We hire out entertainment kit for shop openings, trade stands and parties, and customers keep asking for a small humanoid robot that dances on a table. I want our own: a friendly "robot idol" with 25 driven axes that plays routines sent from a phone. Plan on 100 a year. It travels standing up in our foam-lined crates, which have 520 mm of clear height, and it should stay under 2.2 kg. The dancing has to look lively: an arm goes from hanging to above the head within a second, and the robot can stand on one leg for a couple of seconds.

It must run on the packs our depots already stock and charge: three LiFe cells, 9.9 V, 850 mAh, 60 x 30 x 22 mm, with a shrouded female T connector and a four-pole balance plug on flying leads. One pack should give 15 minutes of dancing, and the host changes it between sets without tools, in about a minute.

Hirers aren't gentle. It will topple onto the table most days and has to get up and carry on. When something does break, depot staff should be able to change any motor or outer shell with hand tools, with no soldering or gluing. Aim for 2,500 euros a robot all in, with any tooling paid off over the first year's hundred. It's indoor use only.

---

Twenty-five axes under 520 mm and 2.2 kg means that the motors set nearly every size. I give each leg six axes, so that a foot can be put down flat where a step needs it, each arm five, and the neck and head three.

**What the joints must hold**

I work at the 2.2 kg limit and allow 0.45 kg for a leg. On one leg, the trunk, arms and head (1.3 kg) hang 20 mm inside the hip roll axis and the free leg 50.5 mm inside it: 1.3 x 9.81 x 0.020 + 0.45 x 9.81 x 0.0505 = 0.48 N m. In the deepest level crouch the knee is at 90°, because the ankle ends at 45°. Each knee then carries half of 1.9 kg on a lever of 65 x sin 45° = 46 mm, or 0.43 N m. An arm of 0.25 kg held level, with its mass 90 mm out, needs 0.22 N m at the shoulder.

A 41 g serial bus servo, 41 x 21 x 31 mm, gives 1.2 N m at stall and 380°/s on 9.9 V, and holds about a third of its stall torque for long. So it carries both leg poses, but only briefly. A stronger servo in the legs would hold them longer. It would also be wider, push the legs apart, lengthen the very lever that loads the hip, and give the depots another spare to stock. I use the one servo for 24 axes. Only head roll gets a micro servo of 0.29 N m, because the small head has no room for a second large one above the yaw servo.

**Hinges and swivels**

Every axis is driven directly. Fifteen of them are hinges, and there the load is held on both sides of the servo. One fork cheek sits on an aluminium horn, clocked by its flats and held by four countersunk M2 screws; the other runs on an acetal bush on the servo's back. At stall each screw carries 1,200 / (4 x 6.5) = 46 N. A bracket on the horn alone would be simpler, but in a fall the whole blow would go through one output shaft. The ten swivels do hang on the output alone, as there is nothing to grip behind them. At hip yaw an acetal thrust washer, 28 mm across, takes the body's weight off the shaft.

The thigh holds two servos tail to tail: 61 mm of cases, a 3.6 mm stop and 0.2 mm of play at each make 65 mm between axes. I make the shin 65 too. Then hip and ankle each turn half the knee's angle and the body goes straight down.

In the arm, one servo lies lengthwise and the next across its end. To centre that second case in the frame, its shaft has to stand 10 mm ahead of the limb, so elbow and hand each step forward by 10. Upper arm and forearm share one basic frame and one front cover. The wrist is too slim for an 18 mm horn, so it has a turned aluminium hub, 11 mm across, with the spline broached in one end and a hexagon for the hand in the other.

The boots are about 66 x 110 mm and reach far inward, leaving 11.6 mm between them. The sole meets the table only 7 mm from the robot's middle, so a small sway brings the weight over one foot. Swaying the legs 9° moves the hips 31 mm.

**Shells that are the structure**

I could bend aluminium brackets and hang covers on them, but that puts two layers beside every servo. Instead the shells of arms, thighs and shins carry the load: 1.2 to 1.4 mm walls, thickened to 3.8 mm at most fork cheeks. Trunk, hips, feet and head have a frame under their covers.

The price settles the process. There are 41 different nylon shapes. At a guessed 2,500 euros a mould, tools alone would add about 1,000 euros to each of the first hundred robots. So these pieces are sintered in PA12. That needs no draft and allows pockets, pegs and sprung fingers in one piece. It asks for 0.2 mm of play beside servos, chamfered mouths and openings for the powder. Where two frames are pegged together, one peg goes in a round hole and the other in a slot, so scatter does not bind them.

Moulds pay only for what each robot has by the dozen: 16 polypropylene joint caps in two sizes, and 15 acetal bushes. Soles are routed from 3 mm ABS sheet and screwed on from below, so a worn one is easily changed. The eyes and the heart-shaped lamp window are tinted resin prints.

**Power and leads**

Shoulder and neck servos fill the chest, so the pack lies flat across the belly, behind a hatch that pulls off by hand. A hook-and-loop strap holds it to the frame. If a backward fall gives the 70 g pack 85 g of shock, that is 58 N; I expect the strap to hold 80 N. The robot's own plug has the blades, which are dead once the pack is off, and a shroud guides the socket on.

All servos stalled would draw 24 x 1.5 + 0.4 = 36.4 A. One chain through every servo would put that through 5 A plugs. So eleven servo leads leave the main board, none with more than three servos (4.5 A), each with its own 5 A fuse, behind two 20 A rails. A rocker switch at the back of the skirt turns both rails off. Below 9.0 V the controller does the same, since the pack has no protection of its own.

Leads cross the legs at the back. At the shoulder they wind on a 21 mm drum round the horn. At the elbow, the forearm's lead sweeps a slot as the arm turns; a lug stops the arm at 95° each way, while the slot runs on to 100°.

**Building and mending it**

The pelvis comes first, with the hip yaw servos in it, then the torso frame, the other trunk servos and the board, then head, legs, skirt, back cover and arms. The leads are plugged into the open front of the board last, before the chest cover goes on. Everything structural is screwed, with cross-head and hex screws. Ear domes snap off by hand or with a blade. The joint caps could hold that way too, but they are only 25 and 27.5 mm across, and a small child at a party could choke on one that a fall or a bare hand had taken off. So each is held by two countersunk cross-head screws. The eyes and heart are glued, so spare faces and chest covers are stocked with theirs fitted.

**Check against the brief**

- 25 axes: met.
- Height: met, 460 mm standing in 520.
- Mass: about 1.6 kg by estimate, of which the servos are 1.01. It could reach 1.85 when weighed, still under 2.2. To be confirmed on the scale.
- Arm up within a second: 150° at about 310°/s under load takes 0.5 s plus starting and stopping. Met by calculation.
- One leg for two seconds: 0.48 N m is under stall but over the 0.4 that the servo holds for long. To be tested, and such poses must stay short.
- 15 minutes: 0.85 Ah at a guessed mean of 2.5 A gives 20. To be tested.
- Stocked pack, changed without tools: met. Its 60 x 30 x 22 mm go into a bay of 62 x 31 x 24, and hatch, strap and connector are undone by hand. The minute is to be tested.
- Routines from a phone: the board has a Bluetooth module and motion memory. To be tested.
- Daily falls: to be tested. Getting up again isn't shown: over upright legs, with the hips bent their full 70°, the shoulders are still 193 + 169 x cos 70° = 251 mm up, and an arm reaches about 180. The moves from front and back, and their torques, have to be worked out; the hips may need more travel.
- Motors and shells changed with hand tools: met, though a hip yaw servo means taking off its leg and lifting off the upper body. A new servo also needs its number and zero set, and its horn screws a drop of thread locker.
- 2,500 euros: not costed. Parts, sintering, assembly and each robot's share of the tooling must be priced before release.

Some weak spots remain. The head nods only 10° forward before the hair meets the chest. Legs can hit each other, and arms the hips, inside the single axes' ranges, so the routines must avoid those poses. Ear domes and hatch hold on ramps so that they come off by hand, and a hard fall may shed one. With a dome off, the small sprung fingers under it break easily, and a small child could choke on a piece. With the hatch off, only its contacts hold the pack's connector. Both points stay open: the domes need screws like those of the joint caps, and the hatch a positive catch that a hand can open.

design.py (build123d, millimetres) builds the pieces and their assembly, and ends with product, the parts list, where each made piece names the folder of its shop programs. Its other words: bodies: what moves as one, the first standing still; joins: how the copies of a body hold; joints: a tree, each at 0 in the pose drawn; cables: drawn only; order: each copy with the way it comes from, and how far; show: about six seconds of the product at work; yearly: how many are made in a year; spec: the ratings, loads, sizes and flows of such a product; drives: what moves each axis; tools: tool points with their payload; balances: it walks, flies, swims or balances. Part 1 of 3:

FILE: design.py
"""It faces -y; its left side is +x."""
import math
from functools import cache

from build123d import *


# ---- Axes
LEG_X, HIP_X = 30.5, 20                  # leg centre; hip yaw and roll axes
FOOT_Z, ANKLE_Z, LEG_LINK, HIP_ROLL_Z = 26, 63, 65, 227
KNEE_Z = ANKLE_Z + LEG_LINK
HIP_Z = KNEE_Z + LEG_LINK
WAIST_Z = 292                            # origin of the torso's pieces
SHOULDER_X, SHOULDER_H = 54, 70          # H: above the waist
UPPER_ARM, ARM_OFFSET = 84, 10           # each swivel lies ARM_OFFSET ahead of the link before
ARM_OUT = {1: 28, -1: 25.5}
NECK_Y, NECK_H = 22.5, 81                # neck pitch axis
YAW_Y, YAW_HORN_H = -6, 94               # neck yaw axis and the face of its horn
HEAD_Y, HEAD_Z = 1, 424.5                # centre of the ear domes: origin of the head's pieces
ROLL_Y, ROLL_H = -0.5, 6                 # head roll servo, from there

# ---- Bus servo: z is its output, x points to its tail. Its holes and sockets are those of its class, not of one make
NOSE, TAIL, CASE = 10.5, 30.5, 13.5      # half its width, axis to tail, half its height
SPLINE_D, SPLINE_ROOT, SPLINE_TEETH, SPLINE_TOP = 5.9, 5.4, 25, 17.5   # the standard 25T servo spline
STUB_D, STUB_H, SHAFT_SEAT = 5.7, 2.5, 9
TAP_DEPTH, LID_TAP, NOSE_TAP = 6, 5, 4   # the holes near the output end in the gear case's lid, 2 outside the 6 x 10 bearing
MOUNT_X, MOUNT_Y, TAIL_HOLE, NOSE_HOLE_Z = 19.5, 8, 27.5, 11           # its M2 holes
MOUNTS = [(MOUNT_X, MOUNT_Y), (MOUNT_X, -MOUNT_Y)]
AXIS_HOLES = [(0, MOUNT_Y), (0, -MOUNT_Y)]
NOTCH_X, NOTCH_Z, SOCKET_X, SOCKET_Y = 23, -7.5, 25.3, 6.6             # two bus sockets in notches at its tail
PITCH, PLUG_W, PLUG_H, PLUG_IN = 2, 4, 6, 4   # keyed plugs of 2.0 pitch: 5 A a contact, for wire to 0.33 mm2 and 1.5 across
HEADER_H, HEADER_WALL = 5, 0.7                # their sockets on the main board
LEAD_D, FINE_D, POWER_D = 1.4, 1.05, 2.6      # over one wire of 0.33, 0.13 and 2.5 mm2
BUNDLE_D, LEAD_WAY = 3, 3.6                   # over a three-wire lead; a hole or slot for it
PLUG_WAY = 7.6                                # width of a window that passes a lead with its plug on
MICRO_NOSE, MICRO_TAIL, MICRO_BACK, MICRO_HOLES = 6.5, 19.5, -8.5, (1, 15)   # head roll servo
FIT, SNUG = 0.2, 0.1                     # play beside a servo, and on the faces that are screwed
GRIP = 2                                 # plastic under a screw's head
POCKET, CRADLE = NOSE + FIT, CASE + GRIP

# ---- Horn, idler bush and fork cheeks, measured from the servo's middle
HORN_D, HORN_FLATS, HUB_D = 18, 16, 9.5
HUB_Z, PLATE_Z, WEB_Z, HORN_Z = 13.9, 17.6, 18.7, 20.6
HORN_PCD, HEAD_BORE, CENTRE_HOLE = 13, 6.2, 3.2
HORN_HOLES = [(HORN_PCD / 2 * math.cos(math.radians(a)), HORN_PCD / 2 * math.sin(math.radians(a))) for a in range(45, 360, 90)]
BUSH_D, BUSH_PLAY, FLANGE_D, FLANGE_Z, BUSH_Z, BUSH_SEAT = 9, 0.3, 12, 23, 24.1, 16
CHEEK_IN, CHEEK_OUT, SEAT_Z = 19.7, 23.5, HORN_Z + GRIP
INNER = CHEEK_IN - 0.5                   # half width of a link that swings in a fork
WASHER_D, WASHER_BORE, WASHER_T = 28, 21.4, 2

# ---- Screws
CLEAR, PILOT, SPOT, BOSS, SINK_D = 2.4, 1.6, 4.4, 5, 4.5
LEAD_IN = 0.4
PEG_D, PEG_H = CLEAR - FIT, 2            # pegs that locate one frame on the next
PEG_SLOT, COARSE = 3.2, 2.6              # between two printed frames: length of the second peg's slot; screw holes to ISO 273 coarse

# ---- Joint caps are screwed to two posts in a ring; ear domes snap over barbs on the sprung fingers of one
CAP_INSET, CAP_POST, CAP_PAD, CAP_SEAT, CAP_SINK = 4, 3.8, 6.6, 5.1, 4   # the screws: in from the cap's edge; post and pad; height and width of the countersink
ARM_CAP_D, LEG_CAP_D, CAP_H, CAP_WALL = 25, 27.5, 7, 1.3
DOME_D, DOME_H = 57, 18.7
BARB, BEAD_H, RETURN, PRY = 0.45, 1.1, 30, (4, 0.8)   # bead: depth, height, degrees of its back ramp; notch for a blade
RING_T, RING_H, FINGER_L, BARB_L, SLIT = 1.5, 3.1, 10, 2, 0.6   # a finger bends 0.4 with 2 N, at 1.1% strain

# ---- Arm
WALL = 1.4
ARM_W, ARM_D, ARM_RECESS = POCKET + WALL, (NOSE + TAIL) / 2 + FIT + WALL, 23.5   # half width, half depth, radius that the fork sweeps
SWIVEL = TAIL + FIT + CASE               # hinge axis to the middle of the swivel servo
ARM_END = SWIVEL + CASE + SNUG + WALL
ARM_SEAT = 19.5                          # heads of the long case screws
CUFF_END = ARM_END + 2
# Rows of a lofted skin: z, x0, x1, y0, y1, corner radius
CUFF = [(-CUFF_END, -12.6, 13.2, -22.6, 22.6, 3.5), (-60.4, -13.7, 14.3, -23.7, 23.7, 4.3), (-58, -14.3, 14.8, -24.3, 24.3, 4.6), (-44, -16.5, 15.2, -25.3, 25.3, 5.5), (-14, -17, 14.4, -24.6, 24.6, 5)]
CUFF_SLANT = [(-19, -48.5), (13.5, -17), (18, -17), (18, -70), (-19, -70)]
SHOULDER_BASE, SHOULDER_DISC, SHOULDER_R, EPAULETTE = (-17.7, -13), 37, 15.3, (12, 16.2)
ELBOW_R, ELBOW_TOP, ELBOW_BEND = 13.4, 24.3, 110
LEAD_CORNER, COMB_Z = 8.7, (-14.5, -12.5)   # the forearm's lead leaves past the nose of the yaw servo; ribs that grip the leads
WINDOW_TOP, ARM_WINDOW, FOREARM_WINDOW = 35, -2, -23   # the leads' window runs over a frame's head from so many degrees above its outer side, down its inner side to this z
YAW_RANGE, YAW_STOP, YAW_SLOT = 90, 95, 100   # degrees each way: the controller's limit, the stop lug, the lead's slot
STOP_LUG, STOP_DEPTH = (7.8, 12), 1.8       # a square lug, inward and rearward of the yaw axis; how far it dips into the fork
BEAM_X, EYE_X, EYE_Y, EYE_Z = 7.2, (2, 6), (7, 11), 13.3   # beam along the elbow fork's web, and the eye that guides the lead
END_PANEL = ((-8.5, 8.5), (4, 14), 0.5)     # sunk panel in the end of the upper arm
DRUM_R, DRUM_GAP = 10.5, 0.6                # the arm's leads wind on a drum round the shoulder's horn
SHOULDER_WAY, WAY_ANGLES = 5.5, (10, 40)    # their slot beside it passes a plug and the other lead; degrees above the front
WRIST_D, WRIST_NECK, WRIST_STEP, WRIST_Z = 11, 10, 17.4, 26   # the hub: outside and inside the cuff; its step and its end, from the servo's middle
WRIST_HEX, WRIST_SOCKET, WRIST_PIN_Z, WRIST_SINK = 8, 5.5, 23, 4   # its socket: across flats, depth; the cross screw and its countersink
WRIST_EDGE, WRIST_FILLET = 0.2, 0.3         # its chamfers, and the radius at its step
SPLINE_RELIEF = (6, 0.6)                    # the broach runs out in this groove
# Palm sections: along the wrist, outward, lean, thickness, width. Fingers: joints and radii, from the knuckle to the tip
PALM = [(0, 0, 0, 10.5, 10.7), (3, 0.4, 9, 8.9, 10.9), (7, 2.2, 25, 7.2, 13.5), (11.5, 5.4, 38, 5.4, 16), (16, 9.2, 40, 3.8, 17)]
FINGERS = [[(8, -6, -14.5, 2.1), (12.2, -7.8, -21.5, 1.8), (15, -9, -26, 1.5)], [(8, -2, -14.5, 2.1), (13.6, -2.6, -22, 1.8), (18, -3.2, -27, 1.5)],
           [(8, 2, -14.5, 2.1), (13.8, 2.4, -21.6, 1.8), (18.4, 2.8, -26.2, 1.5)], [(8, 6, -14.5, 2), (12.8, 7.2, -20.2, 1.7), (16.2, 8.2, -23.8, 1.4)]]
THUMB = [(0, -2, -3, 3), (-2.6, -6.5, -9, 2.3), (-4.4, -9.5, -14, 1.9)]

# ---- Leg
THIGH_R, THIGH_EDGE, THIGH_SPLIT = 14, 3, 16.2
SHIN_W, SHIN_R, SHIN_FRONT, SHIN_PLATE = 24.8, 15, -18.5, (-52, 16)
CALF_Y, CALF_TOP, CALF_Z, CALF_SCREWS = 28, (4, -19), (-43, -28), [(-16.3, -34.5), (16.3, -34.5)]
FORK_W = 11.5                            # half width of the hip and ankle forks
ANKLE_W, STRAP_X = 16.4, 9.3
CARRIER_H, CARRIER_END, YOKE_T, YOKE_W = 12.5, -13.5, 4.5, 19.1
YOKE_SCREWS = [(x, y) for x in (-10.8, 13.5) for y in (-16.7, 16.7)]   # from the roll axis
YOKE_PEGS = [(-11, 0), (28, 0)]
YOKE_WINDOW = (-17, 14.5)                                              # between the peg's hole and the slot
GUARD_SCREWS = (-9, 9)
GUARD_RIM = CHEEK_IN                     # in line with the yoke's cheek, so the thigh swings as free of the guard as of its fork
GUARD = [(-16.5, -40, 23, -5, 5, 2), (-14, -40, 24.4, -10.5, 10.5, 3), (-8, -40, 26, -17, 17, 4.5), (3, -40, 27, -24, 24, 6.5), (15, -40, 27.5, -28.6, 28.6, 8),
         (29, -40, 27.2, -29, 29, 8), (38, -40, 26.2, -28.6, 28.6, 8), (44, -40, 24.4, -27.6, 27.6, 7)]
GUARD_FRONT = [(-18, 15, 6), (GUARD_RIM, 15, 3), (GUARD_RIM, -18), (30, -18), (30, 43), (-18, 43, 4)]
HIP_HORN_Z = 251                         # face of the hip yaw horn
SOLE_T, BOOT_WALL = 3, 1.3
BOOT = [(SOLE_T, -24.3, 40.5, -63, 47, 14), (8, -24.7, 41, -63, 47, 14), (15, -24.7, 40.3, -62.3, 46.8, 14), (21, -24.5, 39, -59, 46.5, 13), (32, -23.5, 36.3, -49, 45.5, 11.5),
        (42, -22.3, 33.4, -39, 43.5, 10), (49, -20.3, 30, -31.5, 38, 8.5), (52.5, -17, 25.5, -26, 30, 6)]
BOOT_MOUTH = (-25, 34)
TOE_INNER, TOE_OUTER = (0.65, 0.75), (1.05, 1.1)   # facets beside the flat of the toe, across and along, in corner radii
BOOT_SCREWS = [(x, y) for x in (-14, 29) for y in (-51, 39.5)]
FOOT_SCREWS = [(x, y) for x in (-5, 28) for y in (-12.5, 12.5)]
BOOT_PEGS, FOOT_PEGS = [(-14, -46.3), (29, 34.8)], [(0, -14), (0, 14)]
SOLE_SINK, SOLE_EDGE = 1.9, 1

# ---- Torso, from the waist
SKIN, SPLIT_Y, SEAM = 1.2, 4, 0.1
BELLY = [(0.3, -35, 35, -34, 31, 8), (16, -34.6, 34.6, -33.5, 30, 8), (39, -35, 35, -33.8, 30.4, 8)]
CHEST = [(33, -35.3, 35.3, -34.3, 31, 8), (38, -35.8, 35.8, -37.5, 33.8, 8), (46, -35.8, 35.8, -42.8, 35.2, 8), (54, -35.8, 35.8, -48, 35.2, 8), (59.5, -35.8, 35.8, -50, 35.2, 8),
         (65, -35.8, 35.8, -48, 35.2, 8), (75, -35.8, 35.8, -41.8, 35.2, 8), (83, -35.7, 35.7, -36, 35.2, 8), (88, -34.3, 34.3, -31, 33.8, 8), (90.7, -31.3, 31.3, -26, 31, 7), (91.5, -27, 27, -21, 27, 6)]
SKIRT = [(-48, -44.5, 44.5, -37, 37.5, 13), (-43, -47.2, 47.2, -39, 38.5, 13), (-35, -48.5, 48.5, -40, 38.5, 13), (-22, -47.2, 47.2, -39.8, 37.5, 13), (-10, -43.8, 43.8, -38.6, 36, 12),
         (-3, -40.3, 40.3, -37, 34, 11), (0, -36.8, 36.8, -35, 32, 9)]
SKIRT_ARCH, SKIRT_SCREWS, SKIRT_LUG = (-31, 31, -37), [(-23, -30), (15, -30)], 44.6
FRAME_X, DECK_H, SHELF_H = 32.1, -4, 37.3
SHOULDER_SERVO_X = 16.5
COVER_H = SHOULDER_H - TAIL_HOLE
CHEST_SCREWS, BACK_SCREWS, COVER_PAD = [(-14, COVER_H), (-14, 4.5)], [(17, COVER_H)], 1.2
SHOULDER_HOLE = 33
WAIST_SCREWS = [(0, -18.5), (-24, 19), (24, 19)]
WAIST_PEGS = [(-17, 20.5), (17, 20.5)]
PACK, PACK_AT, BAY = (60, 30, 22), (0, 3, 21), (62, 31, 24)            # three LiFe cells, lying flat, and their bay
BAY_WALL, BAY_LEDGE, FRAME_Y = 32.9, 23, (-17, 21)
HATCH_TOP, LATCH_Y, LATCH_Z, LATCH, HATCH_NOTCH = 32.7, 15, (15, 27), 0.8, (16, 4)   # the back of the belly is the pack's hatch
T_PLUG, T_SOCKET_L, T_BLADE, T_FLANGE, T_PLUG_AT = (13, 7.4, 7), 14, 6.5, (17, 2), (9, 11, 4)   # T connector, lying under the pack
T_SEAT, T_SCREWS, T_PITCH = (14.3, 8), [(-11.3, 5.5), (11.3, 5.5)], 6   # its seat: half width, length; the shroud's screws; between its leads
STRAP, STRAP_X0, STRAP_RAIL = (16, 1.5), -15.5, (3, 16)                # the pack's strap and its edge; the rail that it goes round
TIE, TIE_Y, TIE_Z = (2.5, 1), -14, 49.5                                # cable tie for each arm's leads, through the frame's side wall
BALANCE, BALANCE_AT = (12.3, 7.5, 4.1), (-15, 8)                       # the pack's balance plug, tucked under it
BOARD, BOARD_AT, BOARD_HOLES = (54, 78, 1.6), (0, -17.5, 42.5), [(x, y) for x in (-23.5, 23.5) for y in (-35.5, 25)]
SIDES = {1: "left", -1: "right"}
CHAINS = {"hip": 3, "shank": 3, "upper arm": 2, "forearm": 2, "shoulder": 1}   # servos on each lead of one side
BUS_SOCKETS = {f"{side} {chain}": (21.5 * s, -29 + 7 * k) for k, chain in enumerate(CHAINS) for s, side in SIDES.items()} | {"neck": (0, -1)}   # on the board
POWER_PADS, POWER_PITCH, SWITCH_SOCKET, LAMP_SOCKET = (0, -35), 7.2, (14, -35.3), (-12.3, 32)
LAMP, LAMP_Y, LAMP_HOLES, LAMP_WIRES = (24, 11, 1.6), -36, [(-8.5, 0), (8.5, 0)], (0, -3)
HEART_AT, HEART_TILT = (12.3, -45, 70), 32
HEART_CROWN = [(0.4, 0), (1.1, 0.7), (1.7, 2.3), (2.1, 5)]   # its dome: height, and how far the outline is drawn in
HEART = [(0, 6.8), (2.6, 9.6), (6.4, 9.9), (9.6, 7), (9.9, 2.6), (6.6, -2.6), (2.6, -6.8), (0, -10.8)]
SWITCH_AT, SWITCH_BEZEL, SWITCH_BODY = (0, 36.5, -20), (10.5, 15), (8.6, 13.4, 11)

# ---- Head, from the centre of the ears
NECK_BAR, NECK_POST = [(-21.5, 4.8), (-11.5, 3.2), (-11.5, 10.7), (-21.5, 10.7)], 13.3   # 10 x 6.7: 11 MPa at the servo's stall
COLLAR_R, NECK_W = (9.6, 12.2, 14), 17.4   # the collar on the neck fork: bore, foot and brim; half width over the posts behind it
HAIR_X, BAND_X, HAIR_WALL, HAIR_SPLIT, FRINGE_H = 25.5, 15.5, 1.3, 8, -2
CROWN = [(-44, -6), (-43, 9), (-35.5, 22.5), (-20, 32.3), (0, 35.3), (18, 30.6), (29.5, 17), (32.5, 0), (31.8, -15), (29, -30)]
TEMPLE = [(-29.5, -6), (-28.5, 8), (-22.5, 19.5), (-12, 27.2), (0, 29.6), (14, 26.2), (25.2, 15.6), (29.6, 0), (28.6, -14), (25.5, -30)]
BOB = [(-50, FRINGE_H), (-26, FRINGE_H), (-24, -20), (-22.5, -33), (-8, -34.5), (5, -34.5), (24, -24), (40, -24), (40, 40), (-50, 40)]
LOCK = [(21, FRINGE_H), (21, -17), (17.5, -23), (16.8, -35), (24.5, -35), (24.5, FRINGE_H)]
HAIR_SCREWS = [(-13, 2), (15, 2)]
FACE_BACK = -23.1
# Face sections: z, half width, y of the front, y of the back
FACE = [(-29.7, 1.2, -34.6, -32.4), (-28.6, 4.6, -35.8, -29.5), (-26.3, 10, -36.8, -26), (-23, 15, -37.7, -23.6), (-18, 17.9, -38.7, -22), (-11, 19.7, -39.3, -22), (-2, 20.3, -39.5, -22), (7, 18.5, -37, -22)]
EYE, EYE_BACK = [(4, -13.4, 2.6), (17, -13.4, 2.6), (15.6, -2.2, 4.4), (5.4, -2.2, 4.4)], -28.5
FACE_SCREWS = [(-15, 2), (15, 2)]

ADD, CUT, KEEP = Mode.ADD, Mode.SUBTRACT, Mode.INTERSECT
X, Y, Z = Vector(1, 0, 0), Vector(0, 1, 0), Vector(0, 0, 1)
BOTH = (1, -1)
FAR = 120


# ---------------------------------------------------------------- Features
def frame(at, out, along=None):
    """A place whose z is out and whose x is along."""
    return Location(Plane(origin=at, x_dir=along, z_dir=out))


def pm(size):
    return (-size, size)


def block(x, y, z, mode=ADD):
    with Locations(Pos(sum(x) / 2, sum(y) / 2, sum(z) / 2)):
        Box(abs(x[1] - x[0]), abs(y[1] - y[0]), abs(z[1] - z[0]), mode=mode)


def rod(points, way, d, length, mode=ADD):
    """A boss or a hole that starts at each point."""
    with Locations(*[frame(p, way) for p in points]):
        Cylinder(d / 2, length, align=(Align.CENTER, Align.CENTER, Align.MIN), mode=mode)


def sink(points, way, d, depth):
    """A countersink or lead-in of 90 degrees, d across at each point."""
    with Locations(*[frame(p, way) for p in points]):
        Cone(d / 2, d / 2 - depth, depth, align=(Align.CENTER, Align.CENTER, Align.MIN), mode=CUT)


def screw_holes(seats, out, grip, recess=12, d=CLEAR):
    """A clearance hole under each head's seat, and a counterbore over it."""
    rod(seats, -out, d, grip + 0.3, CUT)
    rod(seats, out, SPOT, recess, CUT)


def pilots(mouths, way, depth=7):
    rod(mouths, way, PILOT, depth, CUT)
    sink(mouths, way, PILOT + 0.6, 0.4)


def pegs(roots, way, length=PEG_H):
    """Each begins 0.5 inside the face that it stands on, and ends in a lead-in."""
    r = PEG_D / 2
    with Locations(*[frame(p, way) for p in roots]):
        turned([(0, -0.5), (r, -0.5), (r, length - 0.5), (r - 0.5, length), (0, length)])


def peg_holes(mouths, way):
    """A round hole locates the first peg. The second is clocked by a slot that points at it, so their distance may scatter by 0.6 either way."""
    hole, slot = map(Vector, mouths)
    depth, edge, r = PEG_H + 0.5, 0.3, CLEAR / 2
    rod([hole], way, CLEAR, depth, CUT)
    sink([hole], way, CLEAR + 2 * edge, edge + 0.1)
    mouth = frame(slot, -way, slot - hole)
    with Locations(mouth):
        slab("z", oblong(pm(PEG_SLOT / 2), pm(r), r), (-depth, 0), CUT)
    lead_in(mouth, pm(PEG_SLOT / 2), pm(r), r, edge)


def lead_in(place, u, v, r=0.3, size=0.5):
    """The chamfer round the mouth of a pocket, which opens toward the z of its place."""
    rims = [Pos(0, 0, k - size) * outline(oblong((u[0] - k, u[1] + k), (v[0] - k, v[1] + k), r + k)).outer_wire() for k in (-0.05, size + 0.05)]
    add(place * Solid.make_loft(rims, True), mode=CUT)


def outline(corners):
    """A face through corners (u, v) or (u, v, radius)."""
    points, turns = [Vector(c[0], c[1]) for c in corners], []
    for i, (p, corner) in enumerate(zip(points, corners)):
        if len(corner) == 2:
            turns.append([p])
            continue
        a, b = (points[i - 1] - p).normalized(), (points[(i + 1) % len(points)] - p).normalized()
        half, r = math.acos(a.dot(b)) / 2, corner[2]
        turns.append([p + a * (r / math.tan(half)), p + (a + b).normalized() * (r / math.sin(half) - r), p + b * (r / math.tan(half))])
    edges = []
    for turn, following in zip(turns, turns[1:] + turns[:1]):
        if len(turn) == 3:
            edges.append(Edge.make_three_point_arc(*turn))
        if (turn[-1] - following[0]).length > 1e-6:
            edges.append(Edge.make_line(turn[-1], following[0]))
    return Face(Wire(edges))


def oblong(u, v, r):
    return [(u[0], v[0], r), (u[1], v[0], r), (u[1], v[1], r), (u[0], v[1], r)]


def slab(axis, corners, span, mode=ADD):
    """An outline extruded over a span of "x" (drawn in y, z), "y" (in x, z) or "z" (in x, y)."""
    plane = {"x": Plane.YZ, "y": Plane.XZ, "z": Plane.XY}[axis]
    start = -max(span) if axis == "y" else min(span)
    with BuildPart(mode=Mode.PRIVATE) as prism:
        extrude(plane.offset(start) * outline(corners), abs(span[1] - span[0]), dir=plane.z_dir)
    add(prism.part, mode=mode)


def turned(corners, mode=ADD, degrees=360):
    """An outline (radius, z) revolved about z."""
    with BuildPart(mode=Mode.PRIVATE) as ring:
        revolve(Plane.XZ * outline(corners), Axis.Z, degrees)
    add(ring.part, mode=mode)


def arc_slot(place, radius, width, span, angles, edge=0.5):
    """A round-ended way for leads, on an arc about the z of its place, with its mouths chamfered."""
    low, high = span
    flank = [(width / 2 + edge + 0.1, low - 0.1), (width / 2, low + edge), (width / 2, high - edge), (width / 2 + edge + 0.1, high + 0.1)]
    with BuildPart(mode=Mode.PRIVATE) as slot:
        with Locations(Rot(0, 0, angles[0])):
            turned([(radius + u, z) for u, z in flank] + [(radius - u, z) for u, z in flank[::-1]], ADD, angles[1] - angles[0])
        with Locations(*[Rot(0, 0, angle) * Pos(radius, 0, 0) for angle in angles]):
            turned([(0, low - 0.1), *[(u + 0.03, z) for u, z in flank], (0, high + 0.1)])
    add(place * slot.part, mode=CUT)


def eased(rows, count):
    """Rows at even steps, on curves that pass through the given ones and never overshoot them."""
    steps = [math.hypot(b[0] - a[0], max(abs(v - u) for u, v in zip(a[1:], b[1:]))) for a, b in zip(rows, rows[1:])]
    rates = [[(v - u) / h for u, v in zip(a, b)] for a, b, h in zip(rows, rows[1:], steps)]
    slopes = [rates[0], *([2 * p * q / (p + q) if p * q > 0 else 0 for p, q in zip(a, b)] for a, b in zip(rates, rates[1:])), rates[-1]]
    out = []
    for i in range(count):
        s, k = i * sum(steps) / (count - 1), 0
        while k < len(steps) - 1 and s > steps[k]:
            s, k = s - steps[k], k + 1
        t, h = s / steps[k], steps[k]
        out.append([(1 + 2 * t) * (1 - t) ** 2 * a + t * (1 - t) ** 2 * h * p + t * t * (3 - 2 * t) * b + t * t * (t - 1) * h * q
                    for a, b, p, q in zip(rows[k], rows[k + 1], slopes[k], slopes[k + 1])])
    return out


def rounded_plan(u, v, r, wall):
    return oblong((u[0] + wall, u[1] - wall), (v[0] + wall, v[1] - wall), r - wall)


def skin(rows, wall=0, floor=0, roof=0, corners=rounded_plan):
    """A smooth solid through rounded oblongs. With a wall it is the room inside, its floor raised and its roof lowered by so much."""
    low, high, sections = rows[0][0], rows[-1][0], []
    for z, x0, x1, y0, y1, r in eased(rows, 2 * len(rows)):
        t = min(max((z - low) / (high - low), 0), 1)
        plan = outline(corners((x0, x1), (y0, y1), r, wall))
        sections.append(Pos(0, 0, z + floor * (1 - t) ** 4 - roof * t ** 4) * plan.outer_wire())
    return Solid.make_loft(sections)


def other_hand(part):
    with BuildPart() as piece:
        add(part.mirror(Plane.YZ))
    return piece.part


def star():
    """The servo's serration. A socket has the same sizes: it is pushed on without play."""
    pitch, radii = math.pi / SPLINE_TEETH, (SPLINE_D / 2, SPLINE_ROOT / 2)
    return [(radii[k % 2] * math.cos(k * pitch), radii[k % 2] * math.sin(k * pitch)) for k in range(2 * SPLINE_TEETH)]


def servo_plan(play=0):
    r = NOSE + play
    return [(-r, -r, r), (TAIL + play, -r), (TAIL + play, r), (-r, r, r)]


def case_holes(place, holes=MOUNTS, sides=BOTH, grip=GRIP, recess=12):
    """Holes for the M2 screws of the servo that stands at place."""
    with Locations(place):
        for side in sides:
            screw_holes([(x, y, side * (CASE + grip)) for x, y in holes], Z * side, grip, recess)


def horn_seat(place, slot=False):
    """The pocket that clocks a horn by its flats. In a fork it is a slot, open toward x.
    Four countersunk screws carry the torque without play: 46 N each at stall, 13 MPa on their cones."""
    half, r = HORN_FLATS / 2 + SNUG, HORN_D / 2 + SNUG
    with BuildPart(mode=Mode.PRIVATE) as pocket:
        rod([(0, 0, CASE)], Z, 2 * r, HORN_Z - CASE)
        block(pm(r), pm(half), (CASE, HORN_Z), KEEP)
        if slot:
            slab("z", [(0, -half), (11, -half), (19, -half - 2), (19, half + 2), (11, half), (0, half)], (CHEEK_IN - 0.1, HORN_Z))
            block(pm(20), pm(20), (CHEEK_IN - 0.1, HORN_Z), KEEP)
    with Locations(place):
        add(pocket.part, mode=CUT)
        seats = [(x, y, SEAT_Z) for x, y in HORN_HOLES]
        rod(seats, -Z, CLEAR, GRIP + 0.3, CUT)
        rod(seats, Z, SINK_D, 7, CUT)
        sink(seats, -Z, SINK_D, 1.2)


def fork_seats(place):
    """Horn slot in one cheek, bore for the idler bush in the other."""
    horn_seat(place, slot=True)
    with Locations(place):
        rod([(0, 0, -INNER)], -Z, BUSH_D + BUSH_PLAY, 8, CUT)
        rod([(0, 0, -SEAT_Z)], -Z, FLANGE_D + 1, 4, CUT)
        sink([(0, 0, -SEAT_Z)], Z, BUSH_D + BUSH_PLAY + 2 * LEAD_IN, LEAD_IN + 0.1)


def snap_ring(place, cap_d, fingers=3, root=0.5):
    """The ring that centres an ear dome. Its fingers run along it, cut free below and at their tips."""
    crest = cap_d / 2 - CAP_WALL - BARB
    r, tip, ramp = crest - 0.25, crest + BARB - 0.05, 1 / math.tan(math.radians(RETURN))
    arc, seat = math.degrees(1 / r), BEAD_H + 0.05
    with BuildPart(mode=Mode.PRIVATE) as ring:
        turned([(r - RING_T, -root), (r, -root), (r, RING_H - 0.3), (r - 0.3, RING_H), (r - RING_T, RING_H)])
        for start in range(30, 390, 360 // fingers):
            with Locations(Rot(0, 0, start)):
                turned([(r - 2, 0), (r + 1, 0), (r + 1, SLIT), (r - 2, SLIT)], CUT, FINGER_L * arc)
            with Locations(Rot(0, 0, start + FINGER_L * arc)):
                turned([(r - 2, 0), (r + 1, 0), (r + 1, RING_H + 1), (r - 2, RING_H + 1)], CUT, SLIT * arc)
            with Locations(Rot(0, 0, start + (FINGER_L - BARB_L) * arc)):
                turned([(r - 0.5, seat - 0.25 * ramp), (r, seat - 0.25 * ramp), (tip, seat + (tip - crest) * ramp), (tip, 2.1), (crest - 0.1, RING_H), (r - 0.5, RING_H)], ADD, BARB_L * arc)
    add(place * ring.part)


def cap_screws(cap_d, height):
    return [(x, 0, height) for x in pm(cap_d / 2 - CAP_INSET)]


def cap_ring(place, cap_d):
    """The ring that centres a joint cap, with the posts for its two screws. A pull of 90 N on the cap shears their threads with 3.4 MPa."""
    r = cap_d / 2 - CAP_WALL - FIT
    with Locations(place):
        turned([(r - RING_T, -0.5), (r, -0.5), (r, RING_H - 0.3), (r - 0.3, RING_H), (r - RING_T, RING_H)])
        rod(cap_screws(cap_d, -0.5), Z, CAP_POST, RING_H + 0.5)
        pilots(cap_screws(cap_d, RING_H), -Z, RING_H + 1.1)


def bead(cap_d):
    """The inside of an ear dome's rim, from its mouth upward. The back ramp lets it off the barbs."""
    r = cap_d / 2 - CAP_WALL
    return [(r, 0), (r - BARB, BEAD_H - 0.2), (r - BARB, BEAD_H), (r + 0.1, BEAD_H + (BARB + 0.1) / math.tan(math.radians(RETURN)))]


# ---------------------------------------------------------------- Bought units
def make_servo_case():
    with BuildPart() as case:
        Cylinder(NOSE, 2 * CASE)
        slab("z", [(0, -NOSE), (TAIL - 3, -NOSE), (TAIL, 3 - NOSE), (TAIL, NOSE - 3), (TAIL - 3, NOSE), (0, NOSE)], pm(CASE))
        with BuildPart(mode=Mode.PRIVATE) as seam:
            block((-12, -2), pm(12), pm(0.15))
            rod([(0, 0, -1)], Z, 2 * NOSE - 0.6, 2, CUT)
        with Locations((0, 0, 4.5), (0, 0, -4.5)):
            add(seam.part, mode=CUT)
        for s in BOTH:
            block((NOTCH_X, TAIL), (3 * s, NOSE * s), (-CASE, NOTCH_Z), CUT)
            with Locations(SERVO_SOCKETS[s]):
                slab("z", plug_plan(), (0, PLUG_IN), CUT)
            for (x, y), depth in SERVO_HOLES.items():
                rod([(x, y, CASE * s)], -Z * s, 2, depth, CUT)
        rod([(-NOSE - 1, 0, NOSE_HOLE_Z)], X, 2, NOSE_TAP + 1, CUT)
        rod([(0, 0, SHAFT_SEAT)], Z, SPLINE_D + 0.1, CASE, CUT)
        turned([(STUB_D / 2, -CASE), (BUSH_D / 2 + 0.1, -CASE), (BUSH_D / 2 + 0.1, STUB_H - CASE), (STUB_D / 2, STUB_H - CASE)], CUT)
        rod([(0, 0, -CASE)], Z, 3, TAP_DEPTH, CUT)
    return case.part


def make_servo_shaft():
    with BuildPart() as shaft:
        rod([(0, 0, SHAFT_SEAT)], Z, SPLINE_D + 0.04, CASE - SHAFT_SEAT + 0.2)
        slab("z", star(), (CASE, SPLINE_TOP))
        rod([(0, 0, SPLINE_TOP)], -Z, 3, TAP_DEPTH, CUT)
    return shaft.part


def make_micro_case():
    with BuildPart() as case:
        slab("z", [(-MICRO_NOSE, -MICRO_NOSE, MICRO_NOSE), (MICRO_TAIL, -MICRO_NOSE, 1), (MICRO_TAIL, MICRO_NOSE, 1), (-MICRO_NOSE, MICRO_NOSE, MICRO_NOSE)], (MICRO_BACK, CASE))
        rod([(0, 0, SHAFT_SEAT)], Z, SPLINE_D + 0.1, CASE, CUT)
        rod([(x, 0, MICRO_BACK) for x in MICRO_HOLES], Z, 2, TAP_DEPTH, CUT)
        with Locations(MICRO_SOCKET):
            slab("z", plug_plan(), (0, PLUG_IN), CUT)
    return case.part


def plug_plan(poles=3):
    a, b = (poles * PITCH + 1) / 2, PLUG_W / 2
    return [(-a, -b), (a, -b), (a, b), (1 - a, b), (-a, b - 1)]


def make_plug(poles):
    with BuildPart() as plug:
        slab("z", plug_plan(poles), (PLUG_IN - PLUG_H, PLUG_IN))
    return plug.part


def header_size(poles):
    return poles * PITCH + 1 + 2 * HEADER_WALL, PLUG_W + 2 * HEADER_WALL


def make_header(poles):
    """A socket on the main board, from its mouth."""
    length, width = header_size(poles)
    with BuildPart() as header:
        block(pm(length / 2), pm(width / 2), (0, HEADER_H))
        slab("z", plug_plan(poles), (0, PLUG_IN), CUT)
    return header.part


def make_pack():
    with BuildPart() as pack:
        Box(*PACK)
        fillet(pack.edges().filter_by(Axis.X), 3)
    return pack.part


def make_balance_plug():
    width, length, height = BALANCE
    with BuildPart() as plug:
        block(pm(width / 2), pm(length / 2), (0, height))
    return plug.part


def t_blades(length, mode):
    block((1, 5), pm(0.5), (0, length), mode)
    block((-4, -3), pm(2), (0, length), mode)


def make_t_socket():
    """The shrouded half, on the pack's leads, which are soldered on at a right angle."""
    width, depth, _ = T_PLUG
    with BuildPart() as socket:
        block(pm(width / 2), pm(depth / 2), (0, T_SOCKET_L))
        t_blades(T_BLADE + 0.5, CUT)
    return socket.part


def make_t_plug():
    """The half with the blades, in the robot: they are dead once the pack is off. Its leads leave its back, behind a flange."""
    (width, depth, height), (flange, thick) = T_PLUG, T_FLANGE
    with BuildPart() as plug:
        block(pm(width / 2), pm(depth / 2), (-height, 0))
        block(pm(flange / 2), pm(depth / 2), (-height, thick - height))
        t_blades(T_BLADE, ADD)
    return plug.part


def strap_plan(out=0):
    """Round the pack and the rail in front of it, seen along x."""
    front, rear, low, high = PACK_FRONT - STRAP_RAIL[0] - out, PACK_REAR + out, PACK_LOW - out, PACK_LOW + PACK[2] + out
    return [(front, low, 6 + out), (rear, low, 3 + out), (rear, high, 3 + out), (front, high, 6 + out)]


def make_pack_strap():
    """Hook-and-loop tape. Its ends overlap by 4 cm2 and hold 40 N in each run, against the 60 N of the pack in a fall."""
    width, thick = STRAP
    across = (STRAP_X0, STRAP_X0 + width)
    with BuildPart() as strap:
        slab("x", strap_plan(2 * thick), across)
        block(across, (PACK_REAR - 8, FAR), (PACK_LOW + 3, FAR), KEEP)
        slab("x", strap_plan(thick), across)
        slab("x", strap_plan(), across, CUT)
    return strap.part


def make_cable_tie():
    """From the slot in the frame's wall: round the wall's edge and two leads."""
    (width, thick), half = TIE, BUNDLE_D / 2
    front = FRAME_Y[0] - TIE_Y - 2 * BUNDLE_D
    with BuildPart() as tie:
        slab("z", oblong(pm(half + thick), (front - thick, thick), 1.4), pm(width / 2))
        slab("z", oblong(pm(half), (front, 0), 0.4), pm(width / 2), CUT)
        slab("z", oblong(pm(2.2), (front - 3.5, front - 0.2), 0.5), pm(2.2))
    return tie.part


def make_switch():
    width, height, depth = SWITCH_BODY
    with BuildPart() as switch:
        slab("z", oblong(pm(SWITCH_BEZEL[0] / 2), pm(SWITCH_BEZEL[1] / 2), 0.8), (0, 1.5))
        block(pm(width / 2), pm(height / 2), (-depth, 0))
        slab("x", [(-5.5, 1), (5.5, 1), (5.5, 3.8), (0, 2.2), (-5.5, 1.8)], pm(3.3))
        for s in BOTH:
            slab("x", [(s * (height / 2 - 0.5), -SKIN - 0.05), (s * (height / 2 + 0.6), -SKIN - 0.05), (s * (height / 2 - 0.5), -7)], pm(2))
            block(pm(1.8), (2.5 * s, 3 * s), (-depth - 5, -depth))
    return switch.part


def make_pan_screw(length):
    with BuildPart() as screw:
        turned([(0, -length), (0.75, -length), (1, 0.25 - length), (1, 0), (2, 0), (2, 0.7), (1.2, 1.6), (0, 1.6)])
        cross_recess(1.6)
    return screw.part


def make_tapping_screw(length):
    with BuildPart() as screw:
        turned([(0, -length), (0.2, -length), (1, 1.6 - length), (1, 0), (1.9, 0), (1.9, 0.95), (1.3, 1.65), (0, 1.65)])
        cross_recess(1.65)
    return screw.part


def make_sunk_tapping_screw(length):
    with BuildPart() as screw:
        turned([(0, -length), (0.2, -length), (1, 1.6 - length), (1, -0.9), (1.9, 0), (0, 0)])
        cross_recess(0)
    return screw.part


def make_sunk_screw(length):
    with BuildPart() as screw:
        turned([(0, -length), (0.8, -length), (1, 0.2 - length), (1, -1.24), (2.24, 0), (0, 0)])
        slab("z", hexagon(1.3), (-0.8, 0), CUT)
    return screw.part


def make_centre_screw(length):
    with BuildPart() as screw:
        turned([(0, -length), (1.15, -length), (1.5, 0.35 - length), (1.5, 0), (2.85, 0), (2.85, 0.3), (2.4, 0.9), (1.3, 1.65), (0, 1.65)])
        slab("z", hexagon(2), (0.6, 1.65), CUT)
    return screw.part


def cross_recess(top):
    block(pm(1), pm(0.25), (top - 0.9, top), CUT)
    block(pm(0.25), pm(1), (top - 0.9, top), CUT)


def hexagon(flats):
    return [(flats / math.sqrt(3) * math.cos(k * math.pi / 3), flats / math.sqrt(3) * math.sin(k * math.pi / 3)) for k in range(6)]


# ---------------------------------------------------------------- Pieces that the joints share
def make_horn():
    # The servo maker's own; it takes the torque from the spline to a fork
    r, edge = HORN_D / 2, 0.3
    with BuildPart() as horn:
        turned([(0, HUB_Z), (HUB_D / 2, HUB_Z), (HUB_D / 2, PLATE_Z, 0.6), (r, PLATE_Z), (r, HORN_Z - edge), (r - edge, HORN_Z), (0, HORN_Z)])
        block(pm(r + 1), pm(HORN_FLATS / 2), (HUB_Z, HORN_Z), KEEP)
        spline_socket()
        rod([(x, y, HORN_Z) for x, y in HORN_HOLES], -Z, 2, HORN_Z - PLATE_Z, CUT)
    return horn.part


def spline_socket():
    slab("z", star(), (HUB_Z, SPLINE_TOP), CUT)
    sink([(0, 0, HUB_Z)], Z, SPLINE_D + 2 * LEAD_IN, 0.8)
    rod([(0, 0, SPLINE_TOP)], Z, CENTRE_HOLE, 2, CUT)
    rod([(0, 0, WEB_Z)], Z, HEAD_BORE, 10, CUT)


def make_idler_bush():
    # Screwed to the servo's rear stub; the fork's cheek runs on it
    r, stub, bore, start = BUSH_D / 2, STUB_D / 2 + 0.05, HEAD_BORE / 2, CASE - STUB_H + 0.2
    with BuildPart() as bush:
        turned([(stub, start), (r - 0.4, start), (r - 0.1, start + 0.4), (r, FLANGE_Z, 0.4), (FLANGE_D / 2, FLANGE_Z), (FLANGE_D / 2 - 0.03, BUSH_Z),
                (bore + 0.1, BUSH_Z), (bore, BUSH_SEAT, 0.2), (1.6, BUSH_SEAT), (1.6, CASE), (stub, CASE)])
    return bush.part


def make_thrust_washer():
    # Carries the body's weight past the hip yaw shaft; its back is faced to suit the gap that is measured on each hip
    r, bore, edge = WASHER_D / 2, WASHER_BORE / 2, 0.3
    with BuildPart() as washer:
        turned([(bore, 0), (r, 0), (r, WASHER_T - edge), (r - edge, WASHER_T), (bore + edge, WASHER_T), (bore, WASHER_T - edge)])
    return washer.part


def dome(d, skirt, height, edge):
    """A low cylinder under a spherical top, with a round edge between."""
    with BuildPart() as solid:
        with BuildSketch(Plane.XZ) as section:
            with BuildLine():
                Polyline((0, height), (0, 0), (d / 2, 0), (d / 2 - 0.1, skirt))
                TangentArc((0, height), (d / 2 - 0.1, skirt), tangent=(1, 0))
            make_face()
            fillet(section.vertices().sort_by(Axis.Y)[-2], edge)
        revolve(axis=Axis.Z)
    return solid.part


def pry_notch(d):
    width, height = PRY
    with BuildPart(mode=Mode.PRIVATE) as notch:
        slab("x", [(-width / 2, 0), (width / 2, 0), (width / 2 - 0.3, height), (0.3 - width / 2, height)], (-d / 2 - 1, 3 - d / 2))
    return notch.part


def cap(d, skirt=4.6, height=CAP_H, edge=2.8, snaps=False):
    with BuildPart() as piece:
        add(dome(d, skirt, height, edge))
        with BuildPart(mode=CUT):
            add(dome(d - 2 * CAP_WALL + 0.1, skirt - 0.8, height - CAP_WALL, edge - CAP_WALL))
            if snaps:
                turned([*bead(d), (d / 2, 0)], CUT)
            else:
                rod(cap_screws(d, RING_H + SNUG), Z, CAP_PAD, CAP_H, CUT)   # pads over the posts
        add(pry_notch(d), mode=CUT)
        if not snaps:
            seats = cap_screws(d, CAP_SEAT)
            rod(seats, -Z, CLEAR, 3, CUT)
            rod(seats, Z, CAP_SINK, 3, CUT)
            sink(seats, -Z, CAP_SINK, 1.2)
    return piece.part


def make_arm_cap():
    return cap(ARM_CAP_D)


def make_leg_cap():
    return cap(LEG_CAP_D)


# ---------------------------------------------------------------- Arm: x outward, the limb hangs along -z from its hinge
SERVO_HOLES = dict.fromkeys([*MOUNTS, (TAIL_HOLE, 0)], TAP_DEPTH) | dict.fromkeys(AXIS_HOLES, LID_TAP)
SERVO_SOCKETS = {s: frame((SOCKET_X, SOCKET_Y * s, NOTCH_Z), Z, Y) for s in BOTH}
MICRO_SOCKET = frame((8, 0, MICRO_BACK), Z, Y)
ARM_HINGE = frame((0, 0, 0), -Y, -Z)
ARM_SWIVEL = frame((0, -ARM_OFFSET, -SWIVEL), -Z, Y)


@cache
def arm_frame():
    """What upper arm and forearm share: a hinge servo lengthwise, a swivel servo across the end."""
    inside, recessed = ARM_D - WALL, INNER - WALL
    with BuildPart() as arm:
        slab("y", [(-ARM_W, ARM_W, ARM_W), (ARM_W, ARM_W, ARM_W), (ARM_W, -ARM_END), (-ARM_W, -ARM_END)], pm(ARM_D))
        slab("z", oblong(pm(ARM_W), pm(ARM_D), 2.8), (-ARM_END, ARM_W), KEEP)
        with BuildPart(mode=Mode.PRIVATE) as recess:   # room for the fork's cheeks, blended into the face
            turned([(0, INNER), (ARM_RECESS - 1, INNER), (ARM_RECESS + 2.5, ARM_D + 0.5), (0, ARM_D + 0.5)])
        with Locations(*[frame((0, 0, 0), Y * s, Z) for s in BOTH]):
            add(recess.part, mode=CUT)
        slab("y", [(-POCKET, POCKET, POCKET), (POCKET, POCKET, POCKET), (POCKET, -TAIL), (-POCKET, -TAIL)], pm(recessed), CUT)
        slab("z", oblong(pm(POCKET), pm(inside), 1.2), (WALL - ARM_END, -ARM_RECESS - 3.5), CUT)
        for s in BOTH:   # pads on the servo's faces
            block(pm(3.2), (s * CASE, s * inside), (-TAIL, -ARM_RECESS - 3))
            block(pm(3.2), (s * CASE, s * recessed), (-TAIL, 3.2 - TAIL_HOLE))
            block(pm(POCKET - FIT), (s * CASE, s * recessed), COMB_Z)
            for x in pm(SOCKET_Y):   # a lead is pressed into this slot on edge, so that no pull reaches its plug
                block((x - LEAD_D / 2, x + LEAD_D / 2), (s * CASE, s * recessed), COMB_Z, CUT)
        block(pm(3.2), (-inside, FIT - inside), (WALL - ARM_END, -48))
        rod([(0, 0, 0)], -Y, HORN_D + 1, ARM_D, CUT)
        rod([(0, 0, 0)], Y, BUSH_D + 2 * SNUG, ARM_D, CUT)   # the bush sits snug: with the tail screws it takes the servo's torque, 44 N at stall
        sink([(0, INNER, 0)], -Y, BUSH_D + 2 * SNUG + 0.6, 0.4)
        case_holes(ARM_HINGE, [(TAIL_HOLE, 0)], grip=ARM_SEAT - CASE)
        nose = (0, -ARM_D, -SWIVEL - NOSE_HOLE_Z)
        rod([nose], Y, CLEAR, 2, CUT)
        sink([nose], Y, SINK_D, 1.2)
        with Locations(ARM_SWIVEL):
            rod([(0, 0, CASE)], Z, WRIST_NECK + 0.8, 3, CUT)
            rod([(TAIL_HOLE, 0, CASE)], Z, CLEAR, 3, CUT)
            sink([(TAIL_HOLE, 0, ARM_END - SWIVEL)], -Z, SINK_D, 1.2)
            rod([(-LEAD_CORNER, y, CASE - 0.5) for y in pm(LEAD_CORNER)], Z, LEAD_WAY, 3, CUT)   # across the seam: the lead is laid in under the front
    return arm.part


def halved(whole, y):
    with BuildPart() as half:
        add(whole)
        block(pm(FAR), y, pm(FAR), KEEP)
    return half.part


def parted(whole, side, mode):
    with BuildPart() as piece:
        add(whole)
        add(side, mode=mode)
    return piece.part


def arm_lid(play):
    """All that belongs to the front: its face, its pads, and a tongue that closes the way in for the spline."""
    with BuildPart() as side:
        block(pm(FAR), (-FAR, WALL - INNER + play), pm(FAR))
        block(pm(3.4 + play), (-FAR, -ARM_OFFSET - 3), (-FAR, -5))
        block(pm(POCKET - SNUG), (-FAR, 1 - CASE), (COMB_Z[0] - 1, COMB_Z[1] + 1))
    return side.part


def make_arm_front():
    return parted(arm_frame(), arm_lid(0), KEEP)


def arm_rear(window_end):
    """The rear of a left frame, with the window for its leads. The window's edges are rounded."""
    recessed, top = INNER - WALL, math.radians(WINDOW_TOP)
    edge, middle = Vector(math.cos(top), 0, math.sin(top)), POCKET + WALL / 2
    with BuildPart() as rear:
        add(parted(arm_frame(), arm_lid(SEAM), CUT))
        lead_in(frame((0, WALL - INNER + SEAM, 0), -Y, X), pm(POCKET), (WALL - ARM_END, 0), size=LEAD_IN)
        slab("y", [(0, 0), (20 * edge.X, 20 * edge.Z), (0, 20), (-20, 20), (-20, window_end), (SNUG - POCKET, window_end), (SNUG - POCKET, 0)], pm(recessed), CUT)
        for end in (edge * middle, Vector(-middle, 0, window_end)):
            rod([end + Y * (1 - recessed)], Y, WALL - SNUG, 2 * recessed - 0.5)
    return rear.part


def stop_plan():
    near, far = STOP_LUG
    return oblong((-far, -near), (near, far), 0.8)


@cache
def make_arm_rear():
    """Of the left upper arm. Its lug ends the arm's yaw before the lead reaches the end of its slot: 125 N at stall."""
    across, along, depth = END_PANEL
    with BuildPart() as rear:
        add(arm_rear(ARM_WINDOW))
        slab("z", oblong(across, along, 1.5), (-ARM_END - 1, depth - ARM_END), CUT)
        with Locations((0, -ARM_OFFSET, 0)):
            slab("z", stop_plan(), (ELBOW_TOP - STOP_DEPTH - UPPER_ARM, 1 - ARM_END))
    return rear.part


def make_arm_rear_right():
    return other_hand(make_arm_rear())


@cache
def make_forearm_rear():
    """Of the left forearm. Its inner wall is left out as far as it would come under the fork, so the elbow cannot close on the lead."""
    with BuildPart() as rear:
        add(arm_rear(FOREARM_WINDOW))
        with Locations(ARM_SWIVEL):
            rod([(x, y, CASE) for x, y in MOUNTS + AXIS_HOLES], Z, CLEAR, 3, CUT)
    return rear.part


def make_forearm_rear_right():
    return other_hand(make_forearm_rear())


def arm_fork_seats():
    fork_seats(ARM_HINGE)
    for s in BOTH:
        cap_ring(frame((0, s * CHEEK_OUT, 0), Y * s, Z), ARM_CAP_D)

@cache
def make_shoulder_fork_left():
    (back, base), (tip, top), r = SHOULDER_BASE, EPAULETTE, SHOULDER_R
    servo, drum = frame((SHOULDER_SERVO_X - SHOULDER_X, 0, 0), X, -Z), CASE + DRUM_GAP
    with BuildPart() as fork:
        slab("y", [(back, -r - 2), (-9, -r + 2.9), (-9, 0), (6, 0), (tip - 3.3, top - 6), (tip, top - 0.6), (tip, top), (back, top)], pm(CHEEK_OUT))
        rod([(0, -CHEEK_OUT, 0)], Y, 2 * r, 2 * CHEEK_OUT)
        slab("x", oblong(pm(CHEEK_OUT), (-r - 2, top), 3.5), (back, 20), KEEP)
        with Locations(frame((0, 0, 0), X)):   # the base flares out from a disc
            turned([(0, back), (SHOULDER_DISC / 2, back), (SHOULDER_DISC / 2 + 1, back + 1.5), (30, base + 4), (30, 20), (0, 20)], KEEP)
        slab("y", [(base, -30), (30, -30), (30, top + 2), (0, -base), (base, -base, 3)], pm(CHEEK_IN), CUT)
        arm_fork_seats()
        arc_slot(frame((0, 0, 0), -X, -Y), DRUM_R + SHOULDER_WAY / 2, SHOULDER_WAY, (-base - 0.3, -back), WAY_ANGLES)
        with Locations(servo):   # the drum turns with the arm, and keeps its leads off the horn
            turned([(0, drum), (DRUM_R, drum, 0.4), (DRUM_R, back + 1 - servo.position.X), (0, back + 1 - servo.position.X)])
            sink([(0, 0, drum)], Z, HORN_D + 2 * SNUG + 2 * LEAD_IN, 2)
        horn_seat(servo)
    return fork.part


def make_shoulder_fork_right():
    return other_hand(make_shoulder_fork_left())


@cache
def make_elbow_fork_left():
    r, web, floor, inside = ELBOW_R, ELBOW_R + 1.2, UPPER_ARM - SWIVEL - SEAT_Z, ARM_W + 0.7
    way, groove = LEAD_CORNER * math.sqrt(2), ELBOW_TOP - STOP_DEPTH - 0.3
    slope, rim = math.tan(math.radians(ELBOW_BEND - 90)), HORN_HOLES[0][0] + SINK_D / 2
    near, far = (size * math.sqrt(2) for size in STOP_LUG)
    with BuildPart() as fork:
        slab("y", [(-r, ELBOW_TOP, 1), (web, ELBOW_TOP, 1.5), (web, -r, 10), (-r, -r, r)], pm(CHEEK_OUT))
        slab("z", [(-r, -CHEEK_OUT, 0.8), (web, -CHEEK_OUT, 2), (web, CHEEK_OUT, 2), (-r, CHEEK_OUT, 0.8)], pm(30), KEEP)
        # Inward of the horn's screws the floor rises as the bent forearm does, and leaves the lead 3.3 over its servo
        slab("y", [(-20, floor + (20 - rim) * slope), (-rim, floor), (inside, floor), (inside, -20), (-20, -20)], pm(CHEEK_IN), CUT)
        block((0, 20), pm(CHEEK_IN), (-20, -6), CUT)
        slab("z", oblong((-4, BEAM_X - 0.2), (EYE_Y[1] + 0.5, CHEEK_IN - 0.5), 2), (floor - 1, groove - 1.8), CUT)   # the lead turns down here
        # The beam takes the torque past the slot, and keeps the lead out of the wedge between web and forearm
        slab("y", [(BEAM_X, floor + 1), (BEAM_X, 11, 1), (10.2, 8.1), (inside, 3), (r, 3), (r, floor + 1)], pm(CHEEK_IN + 1))
        # The eye holds the lead over the forearm's window; its wires go in one by one under the floor
        slab("y", [(BEAM_X + 1, floor + 1), (BEAM_X + 1, EYE_Z - 1.6), (EYE_X[0] - 1.6, EYE_Z - 1.6, 2), (EYE_X[0] - 1.6, floor - LEAD_D - SNUG, 0.6),
                   (EYE_X[0], floor - LEAD_D - SNUG, 0.6), (EYE_X[0], EYE_Z, 1), (EYE_X[1], EYE_Z, 1), (EYE_X[1], floor + 1)], EYE_Y)
        # The forearm's lead sweeps this slot as the arm turns; it is open at the inner edge, to lay the lead in
        arc_slot(Location(), way, LEAD_WAY, (EYE_Z - 0.3, ELBOW_TOP), (225 - YAW_SLOT, 225 + YAW_SLOT))
        block((-20, -way), pm(7), (7, 30), CUT)
        # The upper arm's lug runs in this groove and meets its ends
        with Locations(Rot(0, 0, 135 - YAW_STOP)):
            turned([(near - 0.1, groove), (far + 0.1, groove), (far + 0.1, 30), (near - 0.1, 30)], CUT, 2 * YAW_STOP)
        with Locations(*[Rot(0, 0, s * YAW_STOP) for s in BOTH]):
            slab("z", stop_plan(), (groove, 30), CUT)
        arm_fork_seats()
        horn_seat(frame((0, 0, UPPER_ARM - SWIVEL), -Z, Y))
    return fork.part


def make_elbow_fork_right():
    return other_hand(make_elbow_fork_left())


@cache
def make_cuff_left():
    with BuildPart() as cuff:
        add(skin(CUFF))
        slab("y", CUFF_SLANT, pm(30), KEEP)
        add(skin([(-55, *CUFF[2][1:]), CUFF[3], (-13, *CUFF[4][1:])], SKIN), mode=CUT)
        slab("z", oblong(pm(ARM_W + FIT), pm(ARM_D + FIT), 3), (-ARM_END, 0), CUT)
        slab("x", [(-13, -13), (13, -13), (0, -34, 1)], (0, 20), CUT)
        with Locations(ARM_SWIVEL):
            rod([(0, 0, CASE)], Z, WRIST_NECK + 0.8, 6, CUT)
            seats = [(x, y, CUFF_END - SWIVEL) for x, y in MOUNTS + AXIS_HOLES]
            rod(seats, -Z, CLEAR, 3, CUT)
            sink(seats, -Z, SINK_D, 1.2)
    return cuff.part


def make_cuff_right():
    return other_hand(make_cuff_left())


def make_wrist_hub():
    """Aluminium, painted as the hand. The hexagon carries the torque; the cross screw only keeps the hand in."""
    r, neck, edge, (relief, width) = WRIST_D / 2, WRIST_NECK / 2, WRIST_EDGE, SPLINE_RELIEF
    with BuildPart() as hub:
        turned([(0, HUB_Z), (neck - edge, HUB_Z), (neck, HUB_Z + edge), (neck, WRIST_STEP, WRIST_FILLET), (r, WRIST_STEP), (r, WRIST_Z - edge), (r - edge, WRIST_Z), (0, WRIST_Z)])
        spline_socket()
        rod([(0, 0, SPLINE_TOP)], -Z, relief, width, CUT)
        rod([(0, 0, WEB_Z)], Z, WRIST_HEX, 10, CUT)   # takes the centre screw's head and the broach's chips
        with Locations(Rot(0, 0, 30)):
            slab("z", hexagon(WRIST_HEX), (WRIST_Z - WRIST_SOCKET, WRIST_Z), CUT)
        sink([(0, 0, WRIST_Z)], -Z, WRIST_HEX + 2 * LEAD_IN, 0.8)
        rod([(r, 0, WRIST_PIN_Z)], -X, CLEAR, r, CUT)
        sink([(r, 0, WRIST_PIN_Z)], -X, WRIST_SINK, 1.2)
    return hub.part


def finger(joints):
    for (*a, thick), (*b, thin) in zip(joints, joints[1:]):
        with Locations(frame(a, Vector(b) - Vector(a))):
            Cone(thick, thin, math.dist(a, b), align=(Align.CENTER, Align.CENTER, Align.MIN))
        with Locations(tuple(b)):
            Sphere(thin + 0.05)


@cache
def make_hand_left():
    """From the end of the wrist hub."""
    flats, corner, length = WRIST_HEX - 2 * SNUG, WRIST_HEX / 2 + 0.4, WRIST_SOCKET - FIT
    with BuildPart() as hand:
        for along, out, lean, thick, wide in PALM:
            with BuildSketch(Plane(Pos(out, 0, -along) * Rot(0, -lean, 0))):
                Ellipse(thick / 2, wide / 2)
        loft()
        for joints in (*FINGERS, THUMB):
            finger(joints)
        with BuildPart():   # a hexagon spigot: 14 MPa of shear at the servo's stall, 9 MPa with the robot's weight on the fingertips
            slab("z", hexagon(flats), (-0.5, length))
            turned([(0, -0.5), (corner, -0.5), (corner, length - 0.7), (corner - 0.7, length), (0, length)], KEEP)
        pilots([(0, flats / 2, WRIST_Z - WRIST_PIN_Z)], -Y, 5.6)
    return hand.part


def make_hand_right():
    return other_hand(make_hand_left())


# ---------------------------------------------------------------- Leg: x outward
ROLL_SERVO = frame((0, 0, 0), -Y, X)
HIP_SERVO = frame((0, 0, 0), -X, -Z)
ANKLE_SERVO = frame((0, 0, 0), -X, Y)
THIGH_SCREWS = [(y, z) for y in pm(MOUNT_Y) for z in (-MOUNT_X, MOUNT_X - LEG_LINK)]
LID_SCREWS = [(-MOUNT_Y, -MOUNT_X), (0, -TAIL_HOLE), (0, TAIL_HOLE - LEG_LINK), (-MOUNT_Y, MOUNT_X - LEG_LINK)]   # the leads run behind them
YAW_SERVO_H = HIP_HORN_Z + HORN_Z - WAIST_Z
PELVIS_FLOOR = YAW_SERVO_H - CRADLE
HIP_FORK_TOP = WAIST_Z + PELVIS_FLOOR - WASHER_T - 0.05 - HIP_ROLL_Z
YOKE_TOP = HIP_ROLL_Z - CARRIER_H - HIP_Z


def make_hip_fork():
    """From the roll axis."""
    top, horn, w = HIP_FORK_TOP, HIP_HORN_Z - HIP_ROLL_Z, FORK_W
    with BuildPart() as fork:
        slab("y", [(-w, -w, w), (w, -w, w), (w, top), (-w, top)], pm(CHEEK_OUT))
        slab("x", [(-CHEEK_OUT, -w), (CHEEK_OUT, -w), (CHEEK_OUT, top, 3), (-CHEEK_OUT, top, 3)], pm(w), KEEP)
        rod([(0, 0, top)], -Z, WASHER_D, 1.6)
        rod([(0, 0, top)], Z, WASHER_BORE - 2 * FIT, WASHER_T - 0.7)   # centres the thrust washer
        slab("y", [(-w - 1, -20), (w + 1, -20), (w + 1, horn + 0.6), (7, horn - GRIP), (-7, horn - GRIP), (-w - 1, horn + 0.6)], pm(CHEEK_IN), CUT)
        fork_seats(frame((0, 0, 0), -Y, -Z))
        horn_seat(frame((0, 0, horn + HORN_Z), -Z, Y))
    return fork.part


def make_hip_carrier():
    """A sleeve for the roll servo, from its axis."""
    h = CARRIER_H
    with BuildPart() as carrier:
        slab("y", oblong((CARRIER_END, TAIL), pm(h), 1), pm(CRADLE))
        slab("x", oblong(pm(YOKE_W - SNUG), pm(h), 1), (CARRIER_END, -POCKET))
        rod([(x, y, -h) for x, y in YOKE_SCREWS], Z, BOSS - 0.2, 6)
        slab("y", oblong((-POCKET, TAIL + 5), pm(POCKET), 1), pm(CASE + SNUG), CUT)
        slab("y", [(-5.3, -5.3, 5.3), (TAIL, -5.3), (TAIL, 5.3), (-5.3, 5.3, 5.3)], pm(CRADLE), CUT)
        block((NOTCH_X, TAIL), pm(CRADLE), pm(POCKET), CUT)
        block((FORK_W + 1, TAIL), pm(7), (0, h), CUT)
        slab("z", oblong((-8, 26), pm(10), 3), (-h, 0), CUT)
        case_holes(ROLL_SERVO, recess=3)
        pilots([(x, y, -h) for x, y in YOKE_SCREWS], Z, 6)
        pegs([(x, y, -h) for x, y in YOKE_PEGS], -Z)
        lead_in(frame((NOTCH_X, 0, 0), X, Y), pm(CASE + SNUG), (0.6 - POCKET, POCKET - 0.6), size=0.6)
        lead_in(frame((TAIL, 0, 0), X, Y), pm(CASE + SNUG), pm(POCKET), size=0.6)
    return carrier.part


def make_hip_yoke():
    """From the pitch axis."""
    r, under = 13, YOKE_TOP - YOKE_T
    with BuildPart() as yoke:
        slab("z", oblong(pm(CHEEK_OUT), pm(YOKE_W - SNUG), 1.5), (under, YOKE_TOP))
        slab("x", [(-r, -r - 2, r), (r, -r - 2, r), (r, under), (-r, under)], (-CHEEK_OUT, -CHEEK_IN))
        slab("x", [(-10, -10, 10), (10, -10, 10), (10, under), (-10, under)], (CHEEK_IN, CHEEK_OUT))
        slab("z", oblong(YOKE_WINDOW, pm(13), 3), (under, YOKE_TOP), CUT)
        slab("y", [(-CHEEK_OUT, -8), (1.5 - CHEEK_OUT, -r - 2), (-CHEEK_OUT, -r - 2)], pm(r), CUT)
        fork_seats(HIP_SERVO)
        peg_holes([(x + HIP_X - LEG_X, y, YOKE_TOP) for x, y in YOKE_PEGS], -Z)
        rod([(x + HIP_X - LEG_X, y, under) for x, y in YOKE_SCREWS], Z, COARSE, YOKE_T, CUT)
        for s in BOTH:   # the inner screws sit in open corners
            block((-CHEEK_OUT, -17.8), (s * r, s * INNER), (under, YOKE_TOP - GRIP), CUT)
        pilots([(CHEEK_OUT, y, under + YOKE_T / 2) for y in GUARD_SCREWS], -X)
    return yoke.part
